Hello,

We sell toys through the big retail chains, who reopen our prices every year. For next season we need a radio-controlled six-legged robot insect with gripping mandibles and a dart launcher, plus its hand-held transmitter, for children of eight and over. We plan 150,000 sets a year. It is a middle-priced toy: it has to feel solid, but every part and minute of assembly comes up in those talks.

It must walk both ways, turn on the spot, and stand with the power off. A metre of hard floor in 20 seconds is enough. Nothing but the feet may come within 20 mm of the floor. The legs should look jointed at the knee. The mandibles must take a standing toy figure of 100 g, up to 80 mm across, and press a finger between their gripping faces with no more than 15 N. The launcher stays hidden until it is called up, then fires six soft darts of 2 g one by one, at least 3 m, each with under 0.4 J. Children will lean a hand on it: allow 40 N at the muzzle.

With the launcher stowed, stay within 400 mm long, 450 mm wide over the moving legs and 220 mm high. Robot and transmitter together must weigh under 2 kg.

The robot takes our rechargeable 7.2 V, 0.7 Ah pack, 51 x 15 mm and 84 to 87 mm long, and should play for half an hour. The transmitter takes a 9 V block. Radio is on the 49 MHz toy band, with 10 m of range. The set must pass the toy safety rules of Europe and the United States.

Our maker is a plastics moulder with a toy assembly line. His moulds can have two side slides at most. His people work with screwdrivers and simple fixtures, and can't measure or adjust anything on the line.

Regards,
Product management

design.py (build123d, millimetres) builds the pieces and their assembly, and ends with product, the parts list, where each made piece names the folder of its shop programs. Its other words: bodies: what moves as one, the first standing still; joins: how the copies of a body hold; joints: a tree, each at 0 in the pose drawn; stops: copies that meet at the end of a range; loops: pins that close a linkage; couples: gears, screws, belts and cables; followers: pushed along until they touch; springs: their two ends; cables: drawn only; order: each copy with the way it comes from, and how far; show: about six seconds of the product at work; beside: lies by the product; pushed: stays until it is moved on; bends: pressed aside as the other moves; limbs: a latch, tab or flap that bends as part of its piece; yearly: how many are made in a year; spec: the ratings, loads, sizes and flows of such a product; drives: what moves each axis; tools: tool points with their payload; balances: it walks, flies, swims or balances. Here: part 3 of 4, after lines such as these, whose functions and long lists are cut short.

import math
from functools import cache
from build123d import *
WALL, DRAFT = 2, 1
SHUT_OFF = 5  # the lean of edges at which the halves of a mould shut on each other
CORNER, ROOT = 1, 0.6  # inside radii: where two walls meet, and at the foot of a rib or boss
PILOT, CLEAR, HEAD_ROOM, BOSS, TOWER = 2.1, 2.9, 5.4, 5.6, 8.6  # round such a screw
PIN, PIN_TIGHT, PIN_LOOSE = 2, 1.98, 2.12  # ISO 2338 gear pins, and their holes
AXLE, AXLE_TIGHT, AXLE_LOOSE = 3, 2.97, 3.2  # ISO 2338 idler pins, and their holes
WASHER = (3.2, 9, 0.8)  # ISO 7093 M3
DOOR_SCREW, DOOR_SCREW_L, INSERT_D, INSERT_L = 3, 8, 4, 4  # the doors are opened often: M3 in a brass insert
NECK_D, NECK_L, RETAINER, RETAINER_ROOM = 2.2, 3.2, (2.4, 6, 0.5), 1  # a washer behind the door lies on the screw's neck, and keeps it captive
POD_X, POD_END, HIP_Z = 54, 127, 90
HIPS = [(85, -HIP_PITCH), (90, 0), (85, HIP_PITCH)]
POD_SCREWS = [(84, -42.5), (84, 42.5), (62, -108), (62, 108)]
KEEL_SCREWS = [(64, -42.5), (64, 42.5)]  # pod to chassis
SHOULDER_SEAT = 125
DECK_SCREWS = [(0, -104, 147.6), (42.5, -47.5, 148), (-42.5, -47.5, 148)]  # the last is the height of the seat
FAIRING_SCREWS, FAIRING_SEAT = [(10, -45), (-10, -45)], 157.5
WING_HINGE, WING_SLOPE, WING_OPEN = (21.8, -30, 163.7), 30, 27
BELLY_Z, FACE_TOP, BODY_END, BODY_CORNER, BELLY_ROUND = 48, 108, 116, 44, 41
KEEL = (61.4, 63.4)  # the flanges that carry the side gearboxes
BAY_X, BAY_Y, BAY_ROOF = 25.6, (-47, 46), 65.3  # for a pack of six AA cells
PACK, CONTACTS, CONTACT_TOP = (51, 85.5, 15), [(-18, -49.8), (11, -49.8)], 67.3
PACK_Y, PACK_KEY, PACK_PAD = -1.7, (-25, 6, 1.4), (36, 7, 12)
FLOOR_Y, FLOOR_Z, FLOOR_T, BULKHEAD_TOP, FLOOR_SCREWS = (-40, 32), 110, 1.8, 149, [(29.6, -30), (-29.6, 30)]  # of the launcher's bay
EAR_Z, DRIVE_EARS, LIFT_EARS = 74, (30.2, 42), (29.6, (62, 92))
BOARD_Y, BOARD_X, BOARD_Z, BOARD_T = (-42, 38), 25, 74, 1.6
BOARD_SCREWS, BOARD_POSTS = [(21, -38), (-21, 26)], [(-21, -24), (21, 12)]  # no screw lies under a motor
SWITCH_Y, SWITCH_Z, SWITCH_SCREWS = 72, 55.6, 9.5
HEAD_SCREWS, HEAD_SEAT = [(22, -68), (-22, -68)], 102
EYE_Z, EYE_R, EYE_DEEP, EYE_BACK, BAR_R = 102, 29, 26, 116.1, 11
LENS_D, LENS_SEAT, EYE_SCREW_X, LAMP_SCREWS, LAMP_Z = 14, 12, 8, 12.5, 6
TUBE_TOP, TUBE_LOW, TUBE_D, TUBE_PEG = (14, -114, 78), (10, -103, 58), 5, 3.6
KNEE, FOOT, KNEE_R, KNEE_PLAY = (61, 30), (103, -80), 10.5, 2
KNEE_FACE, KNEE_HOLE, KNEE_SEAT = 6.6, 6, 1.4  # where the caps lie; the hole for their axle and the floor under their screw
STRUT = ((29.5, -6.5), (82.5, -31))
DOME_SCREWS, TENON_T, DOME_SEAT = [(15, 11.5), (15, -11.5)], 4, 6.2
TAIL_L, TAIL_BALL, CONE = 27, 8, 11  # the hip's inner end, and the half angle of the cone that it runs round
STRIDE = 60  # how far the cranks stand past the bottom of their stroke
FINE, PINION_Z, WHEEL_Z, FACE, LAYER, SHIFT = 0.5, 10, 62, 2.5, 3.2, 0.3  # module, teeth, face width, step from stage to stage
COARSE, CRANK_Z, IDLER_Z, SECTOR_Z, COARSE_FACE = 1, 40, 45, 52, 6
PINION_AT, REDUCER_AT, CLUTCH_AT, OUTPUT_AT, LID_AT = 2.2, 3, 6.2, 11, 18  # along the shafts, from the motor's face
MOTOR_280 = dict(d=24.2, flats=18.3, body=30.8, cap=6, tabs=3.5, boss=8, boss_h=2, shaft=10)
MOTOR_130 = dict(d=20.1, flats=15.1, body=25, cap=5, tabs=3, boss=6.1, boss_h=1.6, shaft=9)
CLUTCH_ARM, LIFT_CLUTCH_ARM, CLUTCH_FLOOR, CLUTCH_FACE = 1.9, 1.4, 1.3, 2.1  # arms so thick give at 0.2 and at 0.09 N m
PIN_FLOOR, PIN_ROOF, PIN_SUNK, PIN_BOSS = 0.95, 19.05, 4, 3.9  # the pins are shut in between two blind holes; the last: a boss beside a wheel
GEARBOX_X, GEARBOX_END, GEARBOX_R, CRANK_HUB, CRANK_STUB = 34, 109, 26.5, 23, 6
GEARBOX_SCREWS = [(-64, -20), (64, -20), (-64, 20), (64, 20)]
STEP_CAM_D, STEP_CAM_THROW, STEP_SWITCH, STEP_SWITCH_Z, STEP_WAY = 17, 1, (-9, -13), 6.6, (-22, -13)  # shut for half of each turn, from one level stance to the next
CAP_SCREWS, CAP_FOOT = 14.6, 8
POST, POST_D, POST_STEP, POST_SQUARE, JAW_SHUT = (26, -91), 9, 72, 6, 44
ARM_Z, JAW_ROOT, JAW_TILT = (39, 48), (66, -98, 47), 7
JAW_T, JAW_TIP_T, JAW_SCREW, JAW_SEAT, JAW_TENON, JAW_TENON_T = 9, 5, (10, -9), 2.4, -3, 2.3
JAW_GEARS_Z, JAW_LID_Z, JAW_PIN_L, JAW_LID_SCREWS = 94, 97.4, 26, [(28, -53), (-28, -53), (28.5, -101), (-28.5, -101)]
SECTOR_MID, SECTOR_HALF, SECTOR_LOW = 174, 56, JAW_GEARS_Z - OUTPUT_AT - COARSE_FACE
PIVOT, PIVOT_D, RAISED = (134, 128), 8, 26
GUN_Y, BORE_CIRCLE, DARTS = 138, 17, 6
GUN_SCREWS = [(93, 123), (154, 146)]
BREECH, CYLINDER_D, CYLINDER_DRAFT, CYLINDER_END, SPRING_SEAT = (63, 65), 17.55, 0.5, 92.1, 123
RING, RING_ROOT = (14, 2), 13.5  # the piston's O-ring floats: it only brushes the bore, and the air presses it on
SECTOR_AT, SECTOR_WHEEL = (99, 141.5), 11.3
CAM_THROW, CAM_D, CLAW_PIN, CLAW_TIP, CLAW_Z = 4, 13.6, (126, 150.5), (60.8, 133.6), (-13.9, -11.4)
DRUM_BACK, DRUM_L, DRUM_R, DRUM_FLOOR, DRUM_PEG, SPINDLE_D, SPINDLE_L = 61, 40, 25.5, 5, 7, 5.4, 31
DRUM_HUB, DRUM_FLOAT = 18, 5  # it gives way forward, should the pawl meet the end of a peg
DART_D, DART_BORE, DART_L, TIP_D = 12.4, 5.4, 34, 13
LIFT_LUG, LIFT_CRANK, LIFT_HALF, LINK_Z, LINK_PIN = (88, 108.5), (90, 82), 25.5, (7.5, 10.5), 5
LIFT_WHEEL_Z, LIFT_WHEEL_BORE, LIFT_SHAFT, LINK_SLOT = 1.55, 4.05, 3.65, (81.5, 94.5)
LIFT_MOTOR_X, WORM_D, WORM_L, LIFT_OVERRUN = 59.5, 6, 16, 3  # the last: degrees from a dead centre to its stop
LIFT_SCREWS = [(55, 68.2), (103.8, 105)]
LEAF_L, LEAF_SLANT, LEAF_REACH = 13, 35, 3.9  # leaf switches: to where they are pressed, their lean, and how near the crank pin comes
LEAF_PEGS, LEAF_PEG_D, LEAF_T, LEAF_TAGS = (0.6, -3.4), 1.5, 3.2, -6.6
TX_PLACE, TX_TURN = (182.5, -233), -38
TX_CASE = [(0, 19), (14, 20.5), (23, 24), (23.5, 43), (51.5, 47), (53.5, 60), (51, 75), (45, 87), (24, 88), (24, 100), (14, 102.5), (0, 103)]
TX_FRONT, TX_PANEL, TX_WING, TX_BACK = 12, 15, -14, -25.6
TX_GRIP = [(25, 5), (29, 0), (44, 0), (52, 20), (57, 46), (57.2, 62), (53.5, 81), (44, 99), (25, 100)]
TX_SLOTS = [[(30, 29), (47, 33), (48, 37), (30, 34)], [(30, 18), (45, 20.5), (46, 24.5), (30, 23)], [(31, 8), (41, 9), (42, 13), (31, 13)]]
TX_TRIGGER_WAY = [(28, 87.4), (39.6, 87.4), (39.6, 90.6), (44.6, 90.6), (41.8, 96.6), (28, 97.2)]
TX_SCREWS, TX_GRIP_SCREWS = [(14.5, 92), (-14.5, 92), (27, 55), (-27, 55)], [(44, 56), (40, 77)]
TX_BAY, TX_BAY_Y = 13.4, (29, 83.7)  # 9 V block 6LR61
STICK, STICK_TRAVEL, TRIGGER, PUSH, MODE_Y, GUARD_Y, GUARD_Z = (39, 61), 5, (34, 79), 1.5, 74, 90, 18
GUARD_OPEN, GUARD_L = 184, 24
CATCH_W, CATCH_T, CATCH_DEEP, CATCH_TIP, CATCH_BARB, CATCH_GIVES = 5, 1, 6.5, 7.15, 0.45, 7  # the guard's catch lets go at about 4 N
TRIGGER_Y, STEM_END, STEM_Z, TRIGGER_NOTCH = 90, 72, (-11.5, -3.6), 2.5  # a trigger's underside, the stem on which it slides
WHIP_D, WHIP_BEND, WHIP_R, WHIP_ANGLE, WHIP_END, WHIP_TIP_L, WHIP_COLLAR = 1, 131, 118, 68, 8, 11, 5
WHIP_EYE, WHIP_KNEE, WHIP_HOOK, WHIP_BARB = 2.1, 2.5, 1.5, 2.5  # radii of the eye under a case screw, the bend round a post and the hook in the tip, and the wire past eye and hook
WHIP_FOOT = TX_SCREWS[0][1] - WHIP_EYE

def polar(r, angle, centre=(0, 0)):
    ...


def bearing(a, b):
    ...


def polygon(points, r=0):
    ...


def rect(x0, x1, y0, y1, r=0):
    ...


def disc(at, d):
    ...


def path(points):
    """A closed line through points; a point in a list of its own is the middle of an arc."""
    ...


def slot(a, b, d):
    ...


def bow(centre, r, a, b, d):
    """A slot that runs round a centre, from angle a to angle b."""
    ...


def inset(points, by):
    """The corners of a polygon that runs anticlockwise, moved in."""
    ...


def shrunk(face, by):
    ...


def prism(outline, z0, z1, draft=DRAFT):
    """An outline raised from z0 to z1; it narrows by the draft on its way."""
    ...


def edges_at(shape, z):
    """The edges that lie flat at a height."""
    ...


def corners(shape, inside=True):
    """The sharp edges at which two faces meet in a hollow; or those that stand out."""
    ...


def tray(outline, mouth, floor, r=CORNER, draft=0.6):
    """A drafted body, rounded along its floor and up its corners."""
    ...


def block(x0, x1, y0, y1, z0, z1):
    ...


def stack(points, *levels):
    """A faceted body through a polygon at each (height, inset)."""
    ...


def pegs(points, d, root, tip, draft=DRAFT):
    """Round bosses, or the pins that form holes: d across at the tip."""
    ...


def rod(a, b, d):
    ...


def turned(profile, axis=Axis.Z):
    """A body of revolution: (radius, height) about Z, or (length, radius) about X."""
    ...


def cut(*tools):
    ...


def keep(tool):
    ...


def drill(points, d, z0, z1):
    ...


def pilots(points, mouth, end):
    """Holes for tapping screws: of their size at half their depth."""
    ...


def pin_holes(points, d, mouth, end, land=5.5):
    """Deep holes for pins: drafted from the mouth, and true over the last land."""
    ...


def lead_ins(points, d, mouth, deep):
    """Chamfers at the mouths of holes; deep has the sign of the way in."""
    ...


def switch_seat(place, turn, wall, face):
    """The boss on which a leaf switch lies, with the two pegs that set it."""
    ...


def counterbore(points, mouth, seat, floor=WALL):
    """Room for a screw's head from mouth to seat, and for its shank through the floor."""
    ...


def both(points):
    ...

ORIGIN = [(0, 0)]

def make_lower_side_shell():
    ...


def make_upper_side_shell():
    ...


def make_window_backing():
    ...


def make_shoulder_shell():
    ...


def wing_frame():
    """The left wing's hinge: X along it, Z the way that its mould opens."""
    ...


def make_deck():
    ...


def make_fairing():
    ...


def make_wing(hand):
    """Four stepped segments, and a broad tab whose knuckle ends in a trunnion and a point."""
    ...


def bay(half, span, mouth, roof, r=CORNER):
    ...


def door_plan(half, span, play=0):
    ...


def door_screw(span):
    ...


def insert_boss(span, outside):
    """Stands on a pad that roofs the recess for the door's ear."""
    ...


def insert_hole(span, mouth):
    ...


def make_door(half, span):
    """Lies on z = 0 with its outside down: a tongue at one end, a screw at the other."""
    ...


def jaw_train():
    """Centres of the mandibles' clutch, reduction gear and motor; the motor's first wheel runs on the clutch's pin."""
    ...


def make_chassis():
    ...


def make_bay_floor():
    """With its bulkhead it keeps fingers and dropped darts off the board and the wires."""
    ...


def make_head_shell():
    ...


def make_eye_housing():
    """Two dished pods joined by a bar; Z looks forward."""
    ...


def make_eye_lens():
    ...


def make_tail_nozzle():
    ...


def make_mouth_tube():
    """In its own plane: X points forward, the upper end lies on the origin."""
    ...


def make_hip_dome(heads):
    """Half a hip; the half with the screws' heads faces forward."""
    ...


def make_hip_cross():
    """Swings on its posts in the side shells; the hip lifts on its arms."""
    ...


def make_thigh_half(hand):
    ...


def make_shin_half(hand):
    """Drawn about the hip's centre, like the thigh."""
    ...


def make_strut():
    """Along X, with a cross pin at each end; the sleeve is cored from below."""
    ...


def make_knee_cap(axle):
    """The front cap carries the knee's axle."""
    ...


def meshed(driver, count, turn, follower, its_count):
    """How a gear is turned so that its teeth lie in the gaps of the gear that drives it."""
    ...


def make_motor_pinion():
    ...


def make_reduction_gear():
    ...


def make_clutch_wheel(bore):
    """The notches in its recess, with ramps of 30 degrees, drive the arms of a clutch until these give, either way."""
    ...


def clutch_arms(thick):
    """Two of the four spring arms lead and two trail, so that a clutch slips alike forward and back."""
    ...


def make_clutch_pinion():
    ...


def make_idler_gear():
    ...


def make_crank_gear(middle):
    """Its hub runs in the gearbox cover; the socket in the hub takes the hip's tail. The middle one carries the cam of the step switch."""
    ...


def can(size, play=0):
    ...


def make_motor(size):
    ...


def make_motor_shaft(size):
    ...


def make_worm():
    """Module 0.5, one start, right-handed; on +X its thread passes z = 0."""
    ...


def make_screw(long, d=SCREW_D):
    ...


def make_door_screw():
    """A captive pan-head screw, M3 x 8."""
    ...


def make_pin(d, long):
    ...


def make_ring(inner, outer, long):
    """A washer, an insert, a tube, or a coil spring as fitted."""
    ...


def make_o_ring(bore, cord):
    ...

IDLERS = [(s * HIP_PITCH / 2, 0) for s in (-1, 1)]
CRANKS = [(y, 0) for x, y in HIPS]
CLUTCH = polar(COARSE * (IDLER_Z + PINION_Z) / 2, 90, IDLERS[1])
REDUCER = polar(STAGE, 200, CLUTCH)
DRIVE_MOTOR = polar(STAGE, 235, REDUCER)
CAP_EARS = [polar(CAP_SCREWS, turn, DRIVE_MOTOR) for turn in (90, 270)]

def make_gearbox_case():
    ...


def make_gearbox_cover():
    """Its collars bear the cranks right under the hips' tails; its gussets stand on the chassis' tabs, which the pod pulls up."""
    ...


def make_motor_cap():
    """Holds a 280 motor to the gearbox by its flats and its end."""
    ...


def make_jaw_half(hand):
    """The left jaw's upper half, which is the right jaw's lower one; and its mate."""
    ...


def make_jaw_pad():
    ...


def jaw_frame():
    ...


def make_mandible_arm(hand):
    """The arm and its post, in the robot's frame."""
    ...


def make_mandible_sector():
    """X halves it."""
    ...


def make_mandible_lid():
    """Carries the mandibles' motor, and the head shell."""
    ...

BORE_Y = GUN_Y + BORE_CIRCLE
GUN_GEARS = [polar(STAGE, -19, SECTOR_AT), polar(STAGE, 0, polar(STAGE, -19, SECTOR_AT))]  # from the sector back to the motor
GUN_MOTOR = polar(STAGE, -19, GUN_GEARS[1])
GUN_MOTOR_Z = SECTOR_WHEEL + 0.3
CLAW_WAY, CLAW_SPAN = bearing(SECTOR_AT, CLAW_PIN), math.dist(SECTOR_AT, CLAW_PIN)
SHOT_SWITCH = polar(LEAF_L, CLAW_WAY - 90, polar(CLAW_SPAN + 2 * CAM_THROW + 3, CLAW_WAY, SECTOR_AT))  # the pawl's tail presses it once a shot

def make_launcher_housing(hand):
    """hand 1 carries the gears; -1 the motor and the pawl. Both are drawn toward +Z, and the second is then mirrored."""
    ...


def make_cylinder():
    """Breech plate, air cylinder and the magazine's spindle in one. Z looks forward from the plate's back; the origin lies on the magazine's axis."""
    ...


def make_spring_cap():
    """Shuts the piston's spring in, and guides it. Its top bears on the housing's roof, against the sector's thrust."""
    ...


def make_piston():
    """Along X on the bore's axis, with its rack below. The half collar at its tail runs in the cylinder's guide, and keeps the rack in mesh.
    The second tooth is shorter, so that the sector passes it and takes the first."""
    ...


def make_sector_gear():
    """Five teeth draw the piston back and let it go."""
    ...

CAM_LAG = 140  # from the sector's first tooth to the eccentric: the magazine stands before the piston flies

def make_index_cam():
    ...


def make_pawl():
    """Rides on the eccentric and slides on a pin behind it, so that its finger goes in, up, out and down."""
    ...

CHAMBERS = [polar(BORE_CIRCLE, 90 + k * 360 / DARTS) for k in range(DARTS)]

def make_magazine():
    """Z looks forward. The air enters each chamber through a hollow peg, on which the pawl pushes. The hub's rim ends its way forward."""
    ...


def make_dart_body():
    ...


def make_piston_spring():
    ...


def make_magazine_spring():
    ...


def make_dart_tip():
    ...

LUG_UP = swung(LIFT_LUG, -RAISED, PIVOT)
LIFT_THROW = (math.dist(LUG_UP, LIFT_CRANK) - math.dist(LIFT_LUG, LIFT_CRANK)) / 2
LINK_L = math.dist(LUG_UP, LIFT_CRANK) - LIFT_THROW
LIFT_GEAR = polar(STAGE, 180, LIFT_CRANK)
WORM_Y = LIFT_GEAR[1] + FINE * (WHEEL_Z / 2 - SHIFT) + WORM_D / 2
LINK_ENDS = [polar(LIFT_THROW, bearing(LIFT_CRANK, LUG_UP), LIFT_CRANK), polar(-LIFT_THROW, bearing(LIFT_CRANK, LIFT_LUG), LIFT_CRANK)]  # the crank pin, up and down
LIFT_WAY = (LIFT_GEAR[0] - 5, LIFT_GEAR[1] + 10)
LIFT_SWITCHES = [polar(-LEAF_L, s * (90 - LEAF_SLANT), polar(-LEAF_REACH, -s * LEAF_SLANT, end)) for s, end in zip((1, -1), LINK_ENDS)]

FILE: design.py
@cache
def lift_plan():
    front, pocket, top, low, back = LIFT_MOTOR_X - MOTOR_130["body"] - 2.1, WORM_Y - 9.7, WORM_Y + 9.7, LIFT_CRANK[1] - 18.3, LIFT_CRANK[0] + 18.3
    return Face(path([(front, pocket), (49, pocket), [polar(1.5, 45, (49, pocket - 1.5))], (50.5, pocket - 1.5), (50.5, low), (LIFT_CRANK[0], low), [polar(18.3, -45, LIFT_CRANK)], (back, LIFT_CRANK[1]), (back, top), (front, top)]))


def cheek_plan():
    return Face(path([(76, 105.6), (109.4, 105.6), (111, 110), (116, 117), polar(8, -80, PIVOT), [polar(8, 20, PIVOT)], polar(8, 120, PIVOT), (76, 108)]))


def under_cheek():
    """What the cheek overhangs, with leaning flanks: the mould shuts on them."""
    return prism(cheek_plan(), LIFT_HALF - WALL, -1, -SHUT_OFF)

def make_lift_case(hand):
    """Half the lift's gearbox; its side wall runs on as the cheek in which the launcher pivots."""
    inner, (up, down) = LIFT_HALF - WALL, (bearing(LIFT_CRANK, end) + s * LIFT_OVERRUN for end, s in zip(LINK_ENDS, (1, -1)))
    with BuildPart() as half:
        add(tray(lift_plan(), 0, LIFT_HALF, 1.8))
        add([prism(rect(y - 4.5, y + 4.5, EAR_Z, EAR_Z + 2.2), LIFT_HALF, GEARBOX_X - 1.2, 0.6) for y in LIFT_EARS[1]])  # forked feet
        fillet(corners(half.part), ROOT)
        with BuildPart() as cheek:  # the walls under it are drafted the other way
            add([prism(disc(PIVOT, 130), inner, LIFT_HALF, 0), prism(rect(70, 109, 100, 110.8, 2), inner, 0, 0.6)])
            fillet(corners(cheek.part), CORNER)
            keep(under_cheek().fuse(prism(cheek_plan(), inner, LIFT_HALF, 0)))
        with BuildPart(mode=Mode.SUBTRACT) as room:
            add(prism(shrunk(lift_plan(), WALL), 0, inner, 0.6))
            size = TOWER if hand > 0 else BOSS
            cut([prism(rect(x + s * size / 2, x - s * 8, y + s * size / 2, y - s * 8, size / 2 - 0.1), 25, 0, 0.6) for (x, y), s in zip(LIFT_SCREWS, (1, -1))])  # bosses in two corners
            cut([prism(rect(x - 0.9, x + 0.9, WORM_Y - low, WORM_Y + 9), 25, 0, 0.6) for x, low in ((41, 9), (46.5, 9), (LIFT_MOTOR_X + 0.85, 5.4))])  # cradle the motor
            fillet(corners(room.part, inside=False) - edges_at(room.part, 0), CORNER)
            if hand > 0:
                walls = [bow(LIFT_CRANK, LIFT_THROW - 3.3, down - 20, up - 10, 3), bow(LIFT_CRANK, LIFT_THROW, up - 25, up, LINK_PIN + 4.5),
                         slot(*[polar(LIFT_THROW + r, down - 18, LIFT_CRANK) for r in (-3, 1.6)], 3.2)]  # of the groove that bears the crank pin's end, and stops it
                posts = [prism(wall, 25, LINK_Z[1] + 0.4, 0.6) for wall in walls] + pegs([LIFT_GEAR], 4.6, 25, 2 * LAYER - FACE / 2 + 0.25, 0.6)
            else:
                posts = pegs([LIFT_GEAR], 5, 25, FACE / 2 + 0.25, 0.6) + pegs([LIFT_CRANK], 8, 25, FACE / 2 + 0.5, 0.6)
            for post in posts:
                with BuildPart(mode=Mode.SUBTRACT) as wall:  # each stands on the side wall with a round foot
                    add([prism(disc(LIFT_CRANK, 60), inner, LIFT_HALF, 0), post])
                    fillet(corners(wall.part), ROOT)
            add(prism(rect(*LINK_SLOT, WORM_Y, WORM_Y + 14), 0, LINK_Z[1] + 4 if hand > 0 else 0.8, 0.6))  # the link comes out here, and leaves no room for a finger
        cut(Plane((LIFT_MOTOR_X, WORM_Y, 0), x_dir=(0, 0, 1), z_dir=(1, 0, 0)) * prism(can(MOTOR_130, 0.08), 0, -MOTOR_130["body"] + 1, 0))
        cut(rod((LIFT_MOTOR_X - 1, WORM_Y, 0), (LIFT_MOTOR_X + 3, WORM_Y, 0), MOTOR_130["boss"] + 0.1), prism(rect(28, 36.8, WORM_Y - 3.9, WORM_Y + 3.9), -1, 8.5, SHUT_OFF))
        cut([prism(rect(y - CLEAR / 2 - 0.1, y + CLEAR / 2 + 0.1, EAR_Z - 1, EAR_Z + 4), GEARBOX_X, LIFT_EARS[0] - CLEAR / 2) for y in LIFT_EARS[1]])
        drill([PIVOT], PIVOT_D + 0.3, 20, 30)
        cut(lead_ins([PIVOT], PIVOT_D + 0.3, inner, 0.4))
        if hand > 0:
            for place, s in zip(LIFT_SWITCHES, (-1, 1)):
                add(switch_seat(place, s * LEAF_SLANT, inner + 0.5, LINK_Z[0] + 0.2 + LEAF_T))
            groove = Solid.make_loft([Pos(0, 0, z) * bow(LIFT_CRANK, LIFT_THROW, down, up, LINK_PIN + wider).outer_wire() for z, wider in ((LINK_Z[1], 0.35), (inner, 0.05))], ruled=True)
            cut(groove.fillet(ROOT, edges_at(groove, inner)))
            counterbore(LIFT_SCREWS, 27, WALL)
            cut(pin_holes([LIFT_GEAR], PIN_LOOSE, 0, 9.1), lead_ins([LIFT_GEAR], PIN_LOOSE, 2 * LAYER - FACE / 2 + 0.25, 0.6))
            drill([LIFT_WAY], 7, 20, 27)  # for the switches' wires
        else:
            cut(pilots(LIFT_SCREWS, 0, 10), pegs(LIFT_SCREWS, 3.4, LIFT_HALF + 1, 11.6, 0.6), pin_holes([LIFT_GEAR], PIN_TIGHT, 0, 9, 6), pegs([LIFT_CRANK], LIFT_SHAFT + 0.2, 0, 12.2, 0.5), pegs([LIFT_CRANK], 3.6, LIFT_HALF + 1, 14.5))
            cut(lead_ins([LIFT_CRANK], LIFT_SHAFT + 0.4, FACE / 2 + 0.5, 0.4), lead_ins([LIFT_GEAR], PIN, FACE / 2 + 0.25, 0.3))
            mirror(about=Plane.XY, mode=Mode.REPLACE)
    return half.part


def make_lift_crank():
    """Its spring arms lie in a clutch wheel. They give before a finger under the launcher is hurt, or a hand on it breaks a tooth."""
    low, pin = LIFT_WHEEL_Z + CLUTCH_FLOOR, (LIFT_THROW, 0)
    web = low + CLUTCH_FACE
    with BuildPart() as crank:
        extrude(Pos(0, 0, low) * clutch_arms(LIFT_CLUTCH_ARM), CLUTCH_FACE, dir=(0, 0, 1))
        add(prism(slot((0, 0), pin, 6.4), web, LINK_Z[0] - 0.1, 0))
        add(pegs(ORIGIN, LIFT_SHAFT, low, -11.5, 0.5) + pegs([pin], LINK_PIN - 0.06, web + 1, LINK_Z[1] + 3, 0.5))  # the gate's scar has room at the shaft's end
        cut(pegs([pin], 2, LINK_Z[1] + 4, LINK_Z[0], 0.6))
    return crank.part


def make_lift_link():
    eyes = [(0, 0), (LINK_L, 0)]
    with BuildPart() as link:
        with BuildSketch(Plane.XY.offset(LINK_Z[0])):
            add(slot(*eyes, 4.6))
            with Locations(*eyes):
                Circle(4.4)
                Circle(LINK_PIN / 2 + 0.1, mode=Mode.SUBTRACT)
        extrude(amount=LINK_Z[1] - LINK_Z[0])
    return link.part


def make_leaf_switch():
    """Two leaves along +Y; the one at +X is pressed onto the other. Its two tags point to -X."""
    with BuildPart() as switch:
        add(block(LEAF_TAGS + 1.6, 2.2, -1.8, 1.7, 0, LEAF_T))
        add([block(0.75, 0.85, 1.5, LEAF_L + 1, 0.3, 2.9), block(0.35, 0.45, 1.5, LEAF_L - 0.5, 0.3, 2.9)] + [block(LEAF_TAGS - 0.4, LEAF_TAGS + 2, y - 0.15, y + 0.15, 0.8, 2.4) for y in (-1.4, 1.4)])
        drill([(x, 0) for x in LEAF_PEGS], LEAF_PEG_D + 0.05, -1, 4)
    return switch.part


# ---- Supply and boards
def make_pack():
    with BuildPart() as pack:
        add(Plane.XZ * prism(rect(-PACK[0] / 2, PACK[0] / 2, 0, PACK[2], 6), -PACK[1] / 2, PACK[1] / 2, 0))
        fillet(corners(pack.part, inside=False), 1.5)  # its shrunk sleeve
        y, long, proud = PACK_KEY
        add(block(0, PACK[0] / 2 + proud, y - PACK_Y - long / 2, y - PACK_Y + long / 2, 5, 10))
    return pack.part


def make_pack_pad():
    """Drawn free; the pack squeezes it by a quarter."""
    with BuildPart() as pad:
        Box(PACK_PAD[0], PACK_PAD[2], PACK_PAD[1], align=(Align.CENTER, Align.CENTER, Align.MIN))
    return pad.part


def make_contact():
    """From its screw: a foot, and a leaf that hangs down and bows toward +Y; the pack, which lies against the wall beside it, presses it back by 0.8."""
    leaf = [(-2.4, 0), (3.2, 0), (3.3, -2), (5.9, -12), (4, -15.2)]
    with BuildPart() as contact:
        add(Plane.YZ * prism(polygon([*leaf, (4.2, -15.35), (6.18, -12.04), (3.55, -1.96), (3.44, 0.25), (-2.4, 0.25)]), -3, 3, 0))
        add(block(2.5, 6.5, -1.2, 1.2, 0, 0.25))  # solder tag
        drill(ORIGIN, 2.4, -1, 1)
    return contact.part


def make_power_switch():
    """Its ears lie on z = 0; the lever points to -z."""
    with BuildPart() as switch:
        add([block(-SWITCH_SCREWS - 2.2, SWITCH_SCREWS + 2.2, -3, 3, 0, 0.6), block(-6.3, 6.3, -3.4, 3.4, 0, 5)])
        add([block(x - 0.6, x + 0.6, -0.2, 0.2, 5, 7.6) for x in (-4.7, 0, 4.7)])
        cut(pegs(both([(SWITCH_SCREWS, 0)]), 2.4, -1, 2, 0), block(-4.05, 4.05, -1.6, 1.6, -1, 3))
    return switch.part


def make_lever(x, y, z0, z1):
    with BuildPart() as lever:
        add(block(-x / 2, x / 2, -y / 2, y / 2, z0, z1))
    return lever.part


def make_board(outline, holes):
    with BuildPart() as board:
        extrude(outline, BOARD_T, dir=(0, 0, 1))
        drill(holes, CLEAR, -1, 3)
    return board.part


RECEIVER_BOARD = [(-BOARD_X, BOARD_Y[0]), (BOARD_X, BOARD_Y[0]), (BOARD_X, BOARD_Y[1]), (-BOARD_X, BOARD_Y[1])]
LAMP_BOARD = [(8 * x, (LAMP_SCREWS + 3.6) * y) for x, y in ((-1, -1), (1, -1), (1, 1), (-1, 1))]
LAMP_HOLES = [(0, LAMP_SCREWS), (0, -LAMP_SCREWS)]
TX_BOARD = [(-46, 49.5), (46, 49.5), (46, 74), (41, 83), (9.6, 83), (9.6, 97), (-9.6, 97), (-9.6, 83), (-41, 83), (-46, 74)]


def make_receiver_board():
    return make_board(polygon(RECEIVER_BOARD), BOARD_SCREWS)


def make_lamp_board():
    return make_board(polygon(LAMP_BOARD), LAMP_HOLES)


def make_transmitter_board():
    return make_board(polygon(TX_BOARD), TX_SCREWS[2:])


# ---- Transmitter
@cache
def tx_plan(wall=0):
    return polygon(inset([*TX_CASE, *[(-x, y) for x, y in TX_CASE[-2:0:-1]]], wall), 1.5)


def tx_panel(wall=0):
    return polygon(inset([(-22, 25), (0, 20.5), (22, 25), (22.6, 99), (0, 101.8), (-22.6, 99)], wall))


def whip_collar(side):
    """Half the collar that the whip comes out of."""
    top = TX_CASE[-1][1]
    collar = turned([(top - 1.6, 0), (top + WHIP_COLLAR, 0), (top + WHIP_COLLAR - 0.1, 2.2), (top - 1.5, 2.8)], Axis.X)
    return Rot(0, 0, 90) * Rot(-90 * side, 0, 0) * collar & block(-5, 5, 90, 120, 0, 5 * side)


def make_transmitter_front():
    sticks, hinge, edge, lip = both([STICK]), [(s * 9.6, GUARD_Y) for s in (1, -1)], GUARD_Y - GUARD_L - 0.1, GUARD_Z - CATCH_DEEP
    catch = [(edge, lip - 1), (edge + 3, lip - 1), (edge + 3, TX_PANEL + 1), (edge - 1.7, TX_PANEL + 1), (edge, lip + 0.3)]  # flared, to clear the barb's arc
    with BuildPart() as front:
        add([prism(tx_plan(), 0, TX_FRONT), prism(tx_panel(), TX_FRONT - 1, TX_PANEL, 12)])
        with BuildPart(mode=Mode.SUBTRACT):
            add([prism(tx_plan(WALL), 0, TX_FRONT - WALL), prism(tx_panel(WALL + 0.4), TX_FRONT - 3, TX_PANEL - WALL, 12)])
            cut(pegs(TX_SCREWS[1:], BOSS, TX_PANEL, 0), [prism(rect(x - 7.6, x + 7.6, y - 14, y + 17, 2), TX_FRONT, TX_FRONT - 3.4) for x, y in sticks])
            cut(pegs(TX_SCREWS[:1], BOSS, TX_PANEL, WHIP_D), pegs([(WHIP_KNEE, WHIP_FOOT + WHIP_KNEE)], 2 * WHIP_KNEE - WHIP_D - 0.2, TX_PANEL, 0.1, 0.5))  # clamp the whip's eye, and take its pull
            cut(prism(rect(-CATCH_W / 2 - 2, CATCH_W / 2 + 2, edge - 2.4, edge + 1), TX_PANEL, lip))
        add([prism(rect(x - 1.3, x + 1.3, y - 3, y + 3), TX_PANEL - 1, GUARD_Z + 2.6) for x, y in hinge] + [whip_collar(1)])
        cut([prism(rect(x - 6, x + 6, y - 12.4, y + 15.4, 1.5), TX_FRONT + 1, TX_FRONT - 1.6) for x, y in sticks])
        cut([block(x - 1.8, x + 1.8, y - STICK_TRAVEL - 2, y + STICK_TRAVEL + 2, 5, 13) for x, y in sticks])
        cut([prism(rect(x - TRIGGER_NOTCH, x + TRIGGER_NOTCH, 83, 92), -1, 5.7, SHUT_OFF) for x, y in both([TRIGGER])], block(-0.6, 0.6, 98, 112, -1, WHIP_D + 0.05))
        cut(Plane.YZ * prism(polygon(catch), -CATCH_W / 2 - 0.3, CATCH_W / 2 + 0.3, 0))
        cut(pilots(TX_SCREWS, -1, 9.6), pegs([(0, MODE_Y)], 4, 5, 20, 0), pegs([(0, 27)], 2.9, 5, 20, 0), rod((-12, GUARD_Y, GUARD_Z), (12, GUARD_Y, GUARD_Z), PIN_TIGHT))
    return front.part


TX_BAY_FLOOR = TX_BACK + 19.8  # its roof leaves 2.9 under the board for the pins


def make_transmitter_back():
    grips = both(TX_GRIP_SCREWS)
    with BuildPart() as back:
        add([prism(tx_plan(), 0, TX_WING), prism(tx_panel(), TX_WING + 1, TX_BACK)])
        with BuildPart(mode=Mode.SUBTRACT):
            add([prism(tx_plan(WALL), 0, TX_WING + WALL), prism(tx_panel(WALL), TX_WING + 3, TX_BACK + WALL)])
            cut(prism(rect(-TX_BAY - 2.3, TX_BAY + 2.3, TX_BAY_Y[0] - 2.3, TX_BAY_Y[1] + 2.3, 3), TX_BACK, TX_BAY_FLOOR + 1.3))
            cut(pegs(TX_SCREWS[:2], TOWER - 0.6, TX_BACK, 0, 0.6), pegs(TX_SCREWS[2:], TOWER - 0.6, TX_BACK, -BOARD_T, 0.6), pegs(grips, BOSS, TX_WING, TX_WING + 8), insert_boss(TX_BAY_Y, TX_BACK))
            cut([prism(rect(x + s * 1.3, x + s * 2.9, STEM_END - 1.5, STEM_END + 2.5), TX_WING, -5, 0.6) for x, y in both([TRIGGER]) for s in (1, -1)])  # guide the triggers
        add(whip_collar(-1))
        cut(bay(TX_BAY, TX_BAY_Y, TX_BACK - 1, TX_BAY_FLOOR, ROOT), prism(door_plan(TX_BAY, TX_BAY_Y), TX_BACK - 1, TX_BACK + WALL, 0))
        cut(prism(rect(-6.4, 6.4, TX_BAY_Y[0] - 5, TX_BAY_Y[0] + 0.4), 0, TX_BACK + WALL))  # takes the door's tongue; it and the leads come through the pocket behind
        cut(prism(rect(-5.8, 5.8, TX_BAY_Y[0] - 1.6, TX_BAY_Y[0] + 5), TX_BACK + 1, TX_BACK + 17, SHUT_OFF))
        cut(pilots(grips, TX_WING - 1, TX_WING + 9), insert_hole(TX_BAY_Y, TX_BACK + WALL))
        cut([prism(rect(x - TRIGGER_NOTCH, x + TRIGGER_NOTCH, 83, 92), 1, STEM_Z[0] - 0.15, SHUT_OFF) for x, y in both([TRIGGER])])
        counterbore(TX_SCREWS, TX_BACK - 1, -BOARD_T - WALL, 4)
    return back.part


def grip_pocket(more=0.25):
    return tray(tx_plan(-more - 0.4), 10, TX_WING, ROOT)


def make_transmitter_grip(hand):
    back, front = TX_WING - WALL, 8
    with BuildPart() as grip:
        add(stack(TX_GRIP, (back, 0), (front - 2, 0.3), (front, 1.8)))
        with BuildPart(mode=Mode.SUBTRACT):  # hollow from behind
            add(tray(polygon(inset([*TX_GRIP[:4], (57, 46.6), (25, 42.4)], WALL)), back - 1, front - WALL))
        cut(grip_pocket(), [prism(polygon(points, 0.8), front - 3, front + 1, 0) for points in TX_SLOTS])
        cut(prism(polygon(inset(TX_TRIGGER_WAY, -0.15), CORNER + 0.2), front + 1, back - 1, 0.66))
        drill(TX_GRIP_SCREWS, CLEAR, back - 1, TX_WING + 1)
        if hand < 0:
            mirror(about=Plane.YZ, mode=Mode.REPLACE)
    return grip.part


def make_stick_knob():
    outline = [(-9, 0), (-5, -7.5), (2, -7.5), (10, -4), (10, 4), (2, 7.5), (-5, 7.5)]
    with BuildPart() as knob:
        add(stack(outline, (0, 0), (3, 0.1), (5, 1.8)))
        cut([block(x - 0.6, x + 0.6, -3.6 + x / 8, 3.6 - x / 8, 4.2, 6) for x in (1, 3.6, 6.2)])
        with BuildPart(mode=Mode.SUBTRACT):
            add(prism(polygon(inset(outline, 1.7)), -1, 2.6, 0))
            cut(block(-2.8, 2.8, -2.8, 2.8, -1, 3))
        cut(block(-1.47, 1.47, -1.47, 1.47, -1, 3))
    return knob.part


def make_trigger():
    """A paddle for the index finger, which reaches out behind the grip; X is the transmitter's Y, and Y its Z.
    It lies on its switch's plunger. Its shoulder meets the case at the end of the stroke, and two pegs keep it in."""
    y, (back, front), foot = TRIGGER_Y, STEM_Z, -BOARD_T - 0.25
    paddle = [(y, 6.6), (y, -2), (y - 0.8, -3), (y - 0.8, -13), (y, -15), (y, -25.4), (y + 2.4, -25.4), (y + 3.6, -23), (y + 3.6, 5.4), (y + 2.6, 6.6)]
    stem = polygon([(y + 1, back), (y + 1, front), (STEM_END + 4.5, front), (STEM_END + 3, foot), (STEM_END, foot), (STEM_END, back)])
    with BuildPart() as trigger:
        for s in (1, -1):
            add([stack(paddle, (0, 0), (s * 4.6, 0.08)), prism(stem, 0, s * 1.2, 0), *pegs([(84, (back + front) / 2)], 2.4, 0, s * 3.2)])
    return trigger.part


def catch_taper():
    """The flanks of the guard's tongue: it narrows toward its barb, and the mould shuts on that slope."""
    plan = rect(-CATCH_W / 2 - 0.1, CATCH_W / 2 + 0.1, -GUARD_L - 3, -GUARD_L + 3)
    return prism(plan, 0, -CATCH_DEEP - 2, SHUT_OFF).fuse(prism(plan, 0, 1, 0))


def make_switch_guard():
    """From its hinge: it hangs down over the mode switch. A tongue of its lower wall snaps under the panel."""
    low, y, z, half = TX_PANEL - GUARD_Z + 0.1, -GUARD_L, -CATCH_DEEP - 0.1, CATCH_W / 2
    tongue = [(y, 1), (y, z), (y - CATCH_BARB, -CATCH_TIP), (y + 0.3, z - 1.7), (y + CATCH_T, z - 1.7), (y + CATCH_T + 0.1, 1)]
    with BuildPart() as guard:
        add([prism(rect(-8, 8, y, -3.6, 1), 0, top, 0) for top in (low, 2.2)])
        cut(prism(rect(-6.3, 6.3, y + 1.7, -5.3), low - 1, 0.6), [block(-5, 5, v - 0.9, v + 0.9, 0, 3) for v in (-11, -15, -19)], prism(rect(-half - 1.3, half + 1.3, y - 1, y + 2), low - 1, 0.6))
        add(Plane.YZ * prism(polygon(tongue), -half - 1, half + 1, 0) & catch_taper())
        add([Plane.YZ * prism(Face(path([(-5, -2.2), (0, -2.2), [(2.2, 0)], (0, 2.2), (-5, 2.2)])), s * 5.4, s * 8, 0) for s in (1, -1)])
        cut(rod((-9, 0, 0), (9, 0, 0), PIN_LOOSE))
    return guard.part


def make_stud():
    with BuildPart() as stud:
        add(prism(slot((0, -6), (0, 0), 7), 0, 3.6, 3))
        fillet(stud.edges().group_by(Axis.Z)[-1], 2.6)
        add(pegs(ORIGIN, 2.8, 0, -3, 0))
    return stud.part


def whip_tip_frame():
    """X runs on along the whip's end."""
    return Pos(*polar(WHIP_R, WHIP_ANGLE, (-WHIP_R, WHIP_BEND))) * Rot(0, 0, 90 + WHIP_ANGLE)


def make_whip():
    """From the eye, along the board's pad and round a post; it ends in a hook."""
    eye, knee, tip = TX_SCREWS[0], (WHIP_KNEE, WHIP_FOOT + WHIP_KNEE), whip_tip_frame()
    with BuildPart() as whip:
        with BuildLine() as line:
            Line((eye[0] - WHIP_BARB, eye[1] + WHIP_EYE), (eye[0], eye[1] + WHIP_EYE))
            CenterArc(eye, WHIP_EYE, 90, -180)
            Line((eye[0], WHIP_FOOT), (knee[0], WHIP_FOOT))
            CenterArc(knee, WHIP_KNEE, 270, -90)
            Line((0, knee[1]), (0, WHIP_BEND))
            CenterArc((-WHIP_R, WHIP_BEND), WHIP_R, 0, WHIP_ANGLE)
            corners = [(tip * Pos(x, y * WHIP_HOOK)).position for x, y in ((0, 0), (WHIP_END, 0), (WHIP_END + WHIP_HOOK, 1), (WHIP_END, 2), (WHIP_END - WHIP_BARB, 2))]
            Line(*corners[:2])
            ThreePointArc(*corners[1:4])
            Line(*corners[3:])
        with BuildSketch(Plane((eye[0] - WHIP_BARB, eye[1] + WHIP_EYE, 0), z_dir=(1, 0, 0))):
            Circle(WHIP_D / 2)
        sweep(path=line.wire())
    return whip.part


def whip_bead():
    return Pos(1, WHIP_HOOK) * turned([(0, 0), (WHIP_TIP_L, 0), (WHIP_TIP_L - 0.1, 2.2), (WHIP_TIP_L - 1.2, 3.2), (0.6, 3.2), (0.1, 2.8)], Axis.X)


def make_whip_tip():
    """Moulded over the whip's hook."""
    with BuildPart() as tip:
        add(whip_bead())
        cut(whip_tip_frame().inverse() * make_whip())
    return tip.part


def make_switch_body(x, y, z, way_x, way_y):
    """A board-mounted switch, with the way in which its lever or plunger runs. Its pins aren't drawn"""
    with BuildPart() as body:
        add(block(-x / 2, x / 2, -y / 2, y / 2, 0, z))
        cut(block(-way_x / 2, way_x / 2, -way_y / 2, way_y / 2, 1, z + 1))
    return body.part


def make_block_battery():
    """6LR61, with its clip."""
    with BuildPart() as battery:
        add(Plane.XZ * prism(rect(-13.25, 13.25, 0, 17.5, 2), 0, -46.2, 0))
        add([rod((x, 46, 8.75), (x, 49.5, 8.75), 7) for x in (-6.35, 6.35)] + [block(-13, 13, 49.5, 51.7, 2.25, 15.25)])
    return battery.part


# ---- Where the pieces stand
SIDES = [Location(), Rot(0, 0, 180)]  # left, right
ACROSS = Plane.YZ.location  # X is y, Y is z, Z is x
FLIP = Rot(180, 0, 0)


def at(point, z=0, turn=0):
    return Pos(point[0], point[1], z) * Rot(0, 0, turn)


def spread(frames, points, z, flip=False):
    return [frame * at(point, z) * (FLIP if flip else Location()) for frame in frames for point in points]


def train(frame, start, *stages):
    """The axles of gears that follow start = (centre, teeth, turn) in mesh; a stage is (centre, its teeth there, its teeth toward the next)."""
    (centre, count, turn), axles = start, []
    for then, inward, outward in stages:
        centre, count, turn = then, outward, meshed(centre, count, turn, then, inward)
        axles.append(frame * at(centre, 0, turn))
    return axles


# The left corner legs and the right middle one carry; the other three swing forward
PHASES = [[-STRIDE, 180 - STRIDE, -STRIDE], [180 - STRIDE, -STRIDE, 180 - STRIDE]]
GEARBOXES = [side * Pos(GEARBOX_X, 0, HIP_Z) * ACROSS for side in SIDES]
CRANK_AXLES = [box * at(crank, 0, phase + 90) for box, phases in zip(GEARBOXES, PHASES) for crank, phase in zip(CRANKS, phases)]
IDLER_AXLES, CLUTCH_AXLES, REDUCER_AXLES, MOTOR_AXLES = [], [], [], []
for box, phases in zip(GEARBOXES, PHASES):
    middle = (CRANKS[1], CRANK_Z, phases[1] + 90 + 180 / CRANK_Z)
    *idlers, clutch, reducer, motor = train(box, middle, (IDLERS[0], IDLER_Z, 0)) + \
        train(box, middle, (IDLERS[1], IDLER_Z, IDLER_Z), (CLUTCH, PINION_Z, WHEEL_Z), (REDUCER, PINION_Z, WHEEL_Z), (DRIVE_MOTOR, PINION_Z, 0))
    IDLER_AXLES += idlers
    CLUTCH_AXLES.append(clutch), REDUCER_AXLES.append(reducer), MOTOR_AXLES.append(motor)


def hip(side, place, phase):
    """A hip's cross and its leg, where the crank has carried the tail."""
    cone, phase = math.radians(CONE), math.radians(phase)
    swing = side * at(place, HIP_Z, math.degrees(math.atan(math.tan(cone) * math.sin(phase))))
    return swing, swing * Rot(0, math.degrees(math.asin(math.sin(cone) * math.cos(phase))), 0) * Rot(90, 0, 0)


CROSSES, LEGS = zip(*[hip(side, place, phase) for side, phases in zip(SIDES, PHASES) for place, phase in zip(HIPS, phases)])
FORWARD = [leg * FLIP if k > 2 else leg for k, leg in enumerate(LEGS)]  # Z looks to the front
KNEES = [leg * at(KNEE) * (FLIP if k > 2 else Location()) for k, leg in enumerate(LEGS)]
STRUTS = [leg * at(STRUT[0], 0, bearing(*STRUT)) * Rot(-90, 0, 0) for leg in LEGS]

JAW_BOX, JAW_LID = (Pos(0, 0, z) * FLIP for z in (JAW_GEARS_Z, JAW_LID_Z))
JAW_GEARS = [(x, -y) for x, y in jaw_train()]
JAWS = [jaw_frame(), Pos(*both([JAW_ROOT])[1]) * Rot(-JAW_TILT, 180, 0)]
SECTORS = [at(post, SECTOR_LOW, turn) for post, turn in zip(both([POST]), (SECTOR_MID, 180 - SECTOR_MID))]
clutch, reducer, *upper = train(JAW_BOX, ((POST[0], -POST[1]), SECTOR_Z, -SECTOR_MID - 90 / SECTOR_Z), *[(JAW_GEARS[k], PINION_Z, WHEEL_Z) for k in (0, 1, 0, 2)])
JAW_FIRST_AXLE, motor = (Pos(0, 0, JAW_LID_Z - JAW_GEARS_Z) * axle for axle in upper)
CLUTCH_AXLES.append(clutch), REDUCER_AXLES.append(reducer), MOTOR_AXLES.append(motor)
REDUCERS = [axle * Pos(0, 0, REDUCER_AT) for axle in REDUCER_AXLES]

GUN = ACROSS * at(PIVOT, 0, -RAISED) * Pos(-PIVOT[0], -PIVOT[1])
BREECH_PLACE = GUN * Plane((BREECH[1], GUN_Y, 0), x_dir=(0, 0, 1), z_dir=(-1, 0, 0)).location
DRUM = BREECH_PLACE * Pos(0, 0, BREECH[1] - DRUM_BACK)
BORE = GUN * Pos(BREECH[1], BORE_Y) * Rot(0, 90, 0)  # Z looks back from the cylinder's head
SECTOR_TURN = 150
SECTOR_AXLE = GUN * at(SECTOR_AT, 0, SECTOR_TURN)
ECCENTRIC = polar(CAM_THROW, SECTOR_TURN + CAM_LAG, SECTOR_AT)
PAWL = GUN * at(ECCENTRIC, 0, bearing(ECCENTRIC, CLAW_PIN) - CLAW_WAY) * Pos(-SECTOR_AT[0], -SECTOR_AT[1])
*GUN_AXLES, motor = train(GUN, (SECTOR_AT, WHEEL_Z, SECTOR_TURN), *zip([*GUN_GEARS, GUN_MOTOR], [PINION_Z] * 3, [WHEEL_Z] * 3))
REDUCERS += [axle * Pos(0, 0, SECTOR_WHEEL + FACE + k * LAYER) * FLIP for k, axle in enumerate(GUN_AXLES, 1)]
MOTOR_AXLES.append(motor * Pos(0, 0, GUN_MOTOR_Z))
PINIONS = [axle * Pos(0, 0, z) for axle, z in zip(MOTOR_AXLES, [PINION_AT] * 3 + [MOTOR_130["shaft"] - 4.2])]

LIFT_TURN = bearing(LIFT_CRANK, LUG_UP)
LIFT_SWEEP = round(180 + LIFT_TURN - bearing(LIFT_CRANK, LIFT_LUG), 1)
LIFT_AXLE = ACROSS * at(LIFT_CRANK, 0, LIFT_TURN)
LINK = LIFT_AXLE * Pos(LIFT_THROW, 0)
WHEEL_TURN = meshed(LIFT_CRANK, WHEEL_Z, LIFT_TURN, LIFT_GEAR, PINION_Z)
WHEEL_AXLE = ACROSS * at(LIFT_GEAR, 0, WHEEL_TURN)
REDUCERS += [WHEEL_AXLE * Pos(0, 0, -FACE / 2), JAW_FIRST_AXLE * Pos(0, 0, REDUCER_AT)]
LIFT_MOTOR = ACROSS * Plane((LIFT_MOTOR_X, WORM_Y, 0), x_dir=(0, 0, 1), z_dir=(1, 0, 0)).location
WORM = LIFT_MOTOR * Pos(0, 0, LIFT_GEAR[0] - LIFT_MOTOR_X) * Rot(0, 0, 270 + WHEEL_Z * (WHEEL_TURN - 90))
MOTOR_AXLES.append(LIFT_MOTOR)
DRIVE_MOTORS = spread(GEARBOXES, [DRIVE_MOTOR], 0)
SMALL_MOTORS = [JAW_LID * at(JAW_GEARS[2]), GUN * at(GUN_MOTOR, GUN_MOTOR_Z), LIFT_MOTOR]
LEAF_SWITCHES = [ACROSS * at(LIFT_SWITCHES[0], LINK_Z[0] + 0.2, -LEAF_SLANT), ACROSS * at(LIFT_SWITCHES[1], LINK_Z[0] + 0.2 + LEAF_T, LEAF_SLANT) * FLIP,
                 GUN * at(SHOT_SWITCH, CLAW_Z[0] - 0.5 + LEAF_T, CLAW_WAY + 180) * FLIP, *spread(GEARBOXES, [STEP_SWITCH], STEP_SWITCH_Z)]
WASHERS = spread(SECTORS, ORIGIN, COARSE_FACE) + spread([DRUM], ORIGIN, SPINDLE_L) + spread([GUN], [LIFT_LUG], LINK_Z[1] + 0.3)


def wing_hinge(hand):
    left = wing_frame()
    o, x, z = left.origin, left.x_dir, left.z_dir
    return Plane((hand * o.X, o.Y, o.Z), x_dir=(x.X, hand * x.Y, hand * x.Z), z_dir=(hand * z.X, z.Y, z.Z)).location


WINGS = [wing_hinge(hand) * Rot(WING_OPEN, 0, 0) for hand in (1, -1)]
FACES = [side * Pos(0, -EYE_BACK, EYE_Z) * Rot(90, 0, 0) for side in SIDES]  # eyes, tail
EYES = spread(FACES[:1], both([(POD_X, 0)]), 0)
TUBES = [Plane(top, x_dir=(0, -1, 0), z_dir=Vector(0, -1, 0).cross(Vector(top) - Vector(low))).location for top, low in zip(both([TUBE_TOP]), both([TUBE_LOW]))]
POWER_SWITCH = Pos(0, SWITCH_Y, SWITCH_Z)
TX = at(TX_PLACE, 0, TX_TURN) * Rot(90, 0, 0)
DOOR_SEATS = spread([Location()], door_screw(BAY_Y), BELLY_Z) + spread([TX], door_screw(TX_BAY_Y), TX_BACK)
STICKS, TRIGGERS = spread([TX], both([STICK]), 0), [place * Pos(0, -3.5, 3.6) * Rot(-90, 0, 0) for place in spread([TX], both([TRIGGER]), 0)]
MODE_SWITCH, GUARD = TX * Pos(0, MODE_Y), TX * Pos(0, GUARD_Y, GUARD_Z)

if __name__ == "__main__":
    screw, long_screw, hip_screw, short_pin, washer = make_screw(8), make_screw(12), make_screw(16), make_pin(PIN, 18), make_ring(*WASHER)
    lower_shell, upper_shell, backing, shoulder = make_lower_side_shell(), make_upper_side_shell(), make_window_backing(), make_shoulder_shell()
    eye_housing, lens, nozzle, lamp_board, mouth_tube = make_eye_housing(), make_eye_lens(), make_tail_nozzle(), make_lamp_board(), make_mouth_tube()

    front_dome, rear_dome, cross, strut, axle_pin = make_hip_dome(True), make_hip_dome(False), make_hip_cross(), make_strut(), make_pin(AXLE, 18)
    front_cap, rear_cap, insert, door_bolt, contact = make_knee_cap(True), make_knee_cap(False), make_ring(DOOR_SCREW, INSERT_D, -INSERT_L), make_door_screw(), make_contact()
    thigh_a, thigh_b, shin_a, shin_b = make_thigh_half(1), make_thigh_half(-1), make_shin_half(1), make_shin_half(-1)
    case, cover, motor_cap, corner_crank, middle_crank = make_gearbox_case(), make_gearbox_cover(), make_motor_cap(), make_crank_gear(0), make_crank_gear(1)
    idler, clutch_wheel, clutch_pinion = make_idler_gear(), make_clutch_wheel(PIN_LOOSE), make_clutch_pinion()
    reduction_gear, pinion, long_pin, jaw_pin = make_reduction_gear(), make_motor_pinion(), make_pin(PIN, 22), make_pin(PIN, JAW_PIN_L)
    drive_motor, drive_shaft, small_motor, small_shaft = make_motor(MOTOR_280), make_motor_shaft(MOTOR_280), make_motor(MOTOR_130), make_motor_shaft(MOTOR_130)
    jaw_a, jaw_b, jaw_pad, sector = make_jaw_half(1), make_jaw_half(-1), make_jaw_pad(), make_mandible_sector()
    dart_body, dart_tip, leaf_switch, switch_screw = make_dart_body(), make_dart_tip(), make_leaf_switch(), make_screw(6.5, 2.2)
    stick_switch, stick_lever, knob, trigger = make_switch_body(7, 20, 6, 3.2, 3.1 + 2 * STICK_TRAVEL), make_lever(3, 3, 1, TX_FRONT + 3.2), make_stick_knob(), make_trigger()
    push_switch, plunger, retainer = make_switch_body(7, 7, 7, 3.2, 3.2), make_pin(3, 11.95), make_ring(*RETAINER)
    assembly = Compound(children=[
        Location() * make_chassis(),  # Chassis-1
        *[side * lower_shell for side in SIDES],  # Lower side shell
        *[side * upper_shell for side in SIDES],  # Upper side shell
        *[side * backing for side in SIDES],  # Window backing
        *[side * shoulder for side in SIDES],  # Shoulder shell
        *[place * screw for place in spread(SIDES, KEEL_SCREWS, KEEL[0] - WALL, True)],  # Keel screw
        *[place * screw for place in spread(SIDES, POD_SCREWS, HIP_Z - WALL, True)],  # Side shell screw
        *[place * screw for place in spread(SIDES, HIPS, SHOULDER_SEAT)],  # Shoulder screw
        Location() * make_head_shell(),  # Head shell-1
        *[at(point, HEAD_SEAT + WALL) * screw for point in HEAD_SCREWS],  # Head screw
        Location() * make_deck(),  # Deck-1
        *[Pos(*point) * screw for point in DECK_SCREWS],  # Deck screw
        Location() * make_fairing(),  # Fairing-1
        *[at(point, FAIRING_SEAT - 4) * FLIP * long_screw for point in FAIRING_SCREWS],  # Fairing screw
        WINGS[0] * make_wing(1),  # Left wing cover-1
        WINGS[1] * make_wing(-1),  # Right wing cover-1
        *[face * eye_housing for face in FACES],  # Eye housing
        *[place * screw for place in spread(FACES, both([(EYE_SCREW_X, 0)]), -2.25, True)],  # Eye screw
        *[eye * Pos(0, 0, LENS_SEAT) * lens for eye in EYES],  # Eye lens
        *[place * nozzle for place in spread(FACES[1:], both([(POD_X, 0)]), LENS_SEAT)],  # Tail nozzle
        *[eye * Pos(0, 0, LAMP_Z - BOARD_T) * lamp_board for eye in EYES],  # Lamp board
        *[place * screw for place in spread(EYES, LAMP_HOLES, LAMP_Z - BOARD_T, True)],  # Lamp screw
        *[place * mouth_tube for place in TUBES],  # Mouth tube
        *[leg * front_dome for leg in FORWARD],  # Front hip dome
        *[leg * FLIP * rear_dome for leg in FORWARD],  # Rear hip dome
        *[place * hip_screw for place in spread(FORWARD, DOME_SCREWS, DOME_SEAT)],  # Hip screw
        *[place * Rot(0, 0, 90) * Rot(90, 0, 0) * cross for place in CROSSES],  # Hip cross
        *[leg * thigh_a for leg in LEGS],  # Thigh half A
        *[leg * thigh_b for leg in LEGS],  # Thigh half B
        *[leg * shin_a for leg in LEGS],  # Shin half A
        *[leg * shin_b for leg in LEGS],  # Shin half B
        *[place * strut for place in STRUTS],  # Strut
        *[place * front_cap for place in spread(KNEES, ORIGIN, KNEE_FACE)],  # Front knee cap
        *[place * rear_cap for place in spread(KNEES, ORIGIN, -KNEE_FACE, True)],  # Rear knee cap
        *[place * screw for place in spread(KNEES, ORIGIN, -KNEE_FACE - KNEE_SEAT, True)],  # Knee screw
        *[box * case for box in GEARBOXES],  # Gearbox case
        *[box * cover for box in GEARBOXES],  # Gearbox cover
        *[place * screw for place in spread(GEARBOXES, GEARBOX_SCREWS, LID_AT + WALL)],  # Gearbox screw
        *[place * screw for place in spread(SIDES, [(DRIVE_EARS[0], s * DRIVE_EARS[1]) for s in (1, -1)], EAR_Z + 2.2)],  # Gearbox foot screw
        *[CRANK_AXLES[k] * Pos(0, 0, OUTPUT_AT) * corner_crank for k in (0, 2, 3, 5)],  # Corner crank gear
        *[CRANK_AXLES[k] * Pos(0, 0, OUTPUT_AT) * middle_crank for k in (1, 4)],  # Middle crank gear
        *[axle * Pos(0, 0, OUTPUT_AT) * idler for axle in IDLER_AXLES],  # Idler gear
        *[place * axle_pin for place in spread(GEARBOXES, IDLERS, PIN_FLOOR)],  # Idler pin
        *[place * short_pin for place in spread(GEARBOXES, [CLUTCH], PIN_FLOOR) + spread([ACROSS], [LIFT_GEAR], -9)],  # Gear pin
        *[place * long_pin for place in spread(GEARBOXES, [REDUCER], PIN_FLOOR - PIN_SUNK) + spread([GUN], GUN_GEARS, -0.1)],  # Long gear pin
        *[place * jaw_pin for place in spread([JAW_LID], JAW_GEARS[:2], 1.1)],  # Mandible gear pin
        *[axle * Pos(0, 0, CLUTCH_AT) * clutch_wheel for axle in CLUTCH_AXLES],  # Clutch wheel
        *[axle * Pos(0, 0, CLUTCH_AT + CLUTCH_FLOOR) * clutch_pinion for axle in CLUTCH_AXLES],  # Clutch pinion
        *[place * reduction_gear for place in REDUCERS],  # Reduction gear
        *[place * pinion for place in PINIONS],  # Motor pinion
        *[place * drive_motor for place in DRIVE_MOTORS],  # Drive motor
        *[axle * drive_shaft for axle in MOTOR_AXLES[:2]],  # Drive motor shaft
        *[place * motor_cap for place in DRIVE_MOTORS],  # Motor cap
        *[place * screw for place in spread(GEARBOXES, CAP_EARS, -CAP_FOOT - WALL, True)],  # Motor cap screw
        *[place * small_motor for place in SMALL_MOTORS],  # Small motor
        *[axle * small_shaft for axle in MOTOR_AXLES[2:]],  # Small motor shaft
        Location() * make_mandible_arm(1),  # Left mandible arm-1
        Location() * make_mandible_arm(-1),  # Right mandible arm-1
        *[jaw * jaw_a for jaw in JAWS],  # Jaw half A
        *[jaw * jaw_b for jaw in JAWS],  # Jaw half B
        *[jaw * jaw_pad for jaw in JAWS],  # Jaw pad
        *[place * screw for place in spread(JAWS, [JAW_SCREW], JAW_SEAT)],  # Jaw screw
        *[place * sector for place in SECTORS],  # Mandible sector
        *[place * washer for place in WASHERS],  # Washer
        *[place * Pos(0, 0, WASHER[2]) * screw for place in WASHERS],  # Retaining screw
        Location() * make_mandible_lid(),  # Mandible gear lid-1
        *[at(point, JAW_LID_Z) * screw for point in JAW_LID_SCREWS],  # Lid screw
        GUN * make_launcher_housing(1),  # Left launcher housing-1
        GUN * make_launcher_housing(-1),  # Right launcher housing-1
        *[place * screw for place in spread([GUN], GUN_SCREWS, -WALL, True)],  # Launcher screw
        BREECH_PLACE * make_cylinder(),  # Air cylinder-1
        GUN * Pos(0, BORE_Y) * make_piston(),  # Piston-1
        BORE * Pos(0, 0, 3.35) * make_o_ring(*RING),  # Piston O-ring-1
        BORE * Pos(0, 0, 2.1) * make_piston_spring(),  # Piston spring-1
        BORE * Pos(0, 0, SPRING_SEAT - BREECH[1]) * make_spring_cap(),  # Spring cap-1
        SECTOR_AXLE * make_sector_gear(),  # Sector gear-1
        SECTOR_AXLE * Rot(0, 0, CAM_LAG) * make_index_cam(),  # Index cam-1
        GUN * at(SECTOR_AT, -21) * make_pin(PIN, 40),  # Sector pin-1
        PAWL * make_pawl(),  # Pawl-1
        DRUM * make_magazine(),  # Magazine-1
        DRUM * Pos(0, 0, DRUM_HUB) * make_magazine_spring(),  # Magazine spring-1
        *[place * dart_body for place in spread([DRUM], CHAMBERS, DRUM_FLOOR + WALL)],  # Dart body
        *[place * dart_tip for place in spread([DRUM], CHAMBERS, DRUM_FLOOR + WALL + DART_L)],  # Dart tip
        ACROSS * make_lift_case(1),  # Left lift case-1
        ACROSS * make_lift_case(-1),  # Right lift case-1
        *[place * screw for place in spread([ACROSS], LIFT_SCREWS, WALL)],  # Lift case screw
        *[at(point, EAR_Z + 2.2) * screw for point in both([(LIFT_EARS[0], y) for y in LIFT_EARS[1]])],  # Lift foot screw
        WORM * make_worm(),  # Worm-1
        LIFT_AXLE * Pos(0, 0, LIFT_WHEEL_Z) * make_clutch_wheel(LIFT_WHEEL_BORE),  # Lift clutch wheel-1
        LIFT_AXLE * make_lift_crank(),  # Lift crank-1
        LINK * make_lift_link(),  # Lift link-1
        *[place * leaf_switch for place in LEAF_SWITCHES],  # Leaf switch
        Pos(0, 0, BOARD_Z) * make_receiver_board(),  # Receiver board-1
        *[at(point, BOARD_Z + BOARD_T) * screw for point in BOARD_SCREWS],  # Board screw
        Location() * make_bay_floor(),  # Bay floor-1
        *[at(point, FLOOR_Z) * screw for point in FLOOR_SCREWS],  # Floor screw
        POWER_SWITCH * make_power_switch(),  # Power switch-1
        POWER_SWITCH * Pos(2.5, 0) * make_lever(3, 3, -8.6, 3),  # Power switch lever-1
        *[place * switch_screw for place in spread([POWER_SWITCH], both([(SWITCH_SCREWS, 0)]), 0.6)],  # Switch screw
        Pos(0, PACK_Y, BELLY_Z + WALL) * make_pack(),  # Battery pack-1
        Pos(0, BAY_Y[1] + 0.19, BELLY_Z + WALL + PACK[2] / 2) * Rot(90.6, 0, 0) * make_pack_pad(),  # Pack pad-1
        *[at(point, CONTACT_TOP) * contact for point in CONTACTS],  # Pack contact
        *[at(point, CONTACT_TOP + 0.25) * switch_screw for point in CONTACTS],  # Contact screw
        Pos(0, 0, BELLY_Z) * make_door(BAY_X, BAY_Y),  # Battery door-1
        *[place * Pos(0, 0, WALL + RETAINER_ROOM) * FLIP * insert for place in DOOR_SEATS],  # Door insert
        *[place * Pos(0, 0, WALL) * retainer for place in DOOR_SEATS],  # Retaining washer
        *[place * FLIP * door_bolt for place in DOOR_SEATS],  # Door screw
        TX * make_transmitter_front(),  # Transmitter front-1
        TX * make_transmitter_back(),  # Transmitter back-1
        *[place * long_screw for place in spread([TX], TX_SCREWS, -BOARD_T - WALL, True)],  # Transmitter screw
        TX * make_transmitter_grip(1),  # Right grip-1
        TX * make_transmitter_grip(-1),  # Left grip-1
        *[place * screw for place in spread([TX], both(TX_GRIP_SCREWS), TX_WING - WALL, True)],  # Grip screw
        TX * Pos(0, 0, -BOARD_T) * make_transmitter_board(),  # Transmitter board-1
        *[place * stick_switch for place in STICKS],  # Stick switch
        *[place * stick_lever for place in STICKS],  # Stick lever
        *[place * Pos(0, 0, TX_FRONT + 0.2) * Rot(0, 0, turn) * knob for place, turn in zip(STICKS, (180, 0))],  # Stick knob
        *[place * push_switch for place in TRIGGERS],  # Push switch
        *[place * Pos(0, 0, 1 + PUSH) * plunger for place in TRIGGERS],  # Push switch plunger
        MODE_SWITCH * push_switch,  # Mode switch-1
        MODE_SWITCH * Pos(0, 0, 1 + PUSH) * make_pin(3, 14.6),  # Mode switch plunger-1
        *[TX * Pos(x, 0) * ACROSS * trigger for x, y in both([TRIGGER])],  # Trigger
        GUARD * make_switch_guard(),  # Switch guard-1
        GUARD * Rot(0, 90, 0) * Pos(0, 0, -11) * make_ring(PIN - 0.4, PIN, 22),  # Guard pin-1
        TX * Pos(0, 27, TX_PANEL) * make_stud(),  # Strap stud-1
        TX * Pos(0, 0, WHIP_D / 2) * make_whip(),  # Whip aerial-1
        TX * Pos(0, 0, WHIP_D / 2) * whip_tip_frame() * make_whip_tip(),  # Whip tip-1
        TX * at((0, TX_BAY_Y[1] - 0.2), TX_BACK + WALL, 180) * make_block_battery(),  # Block battery-1
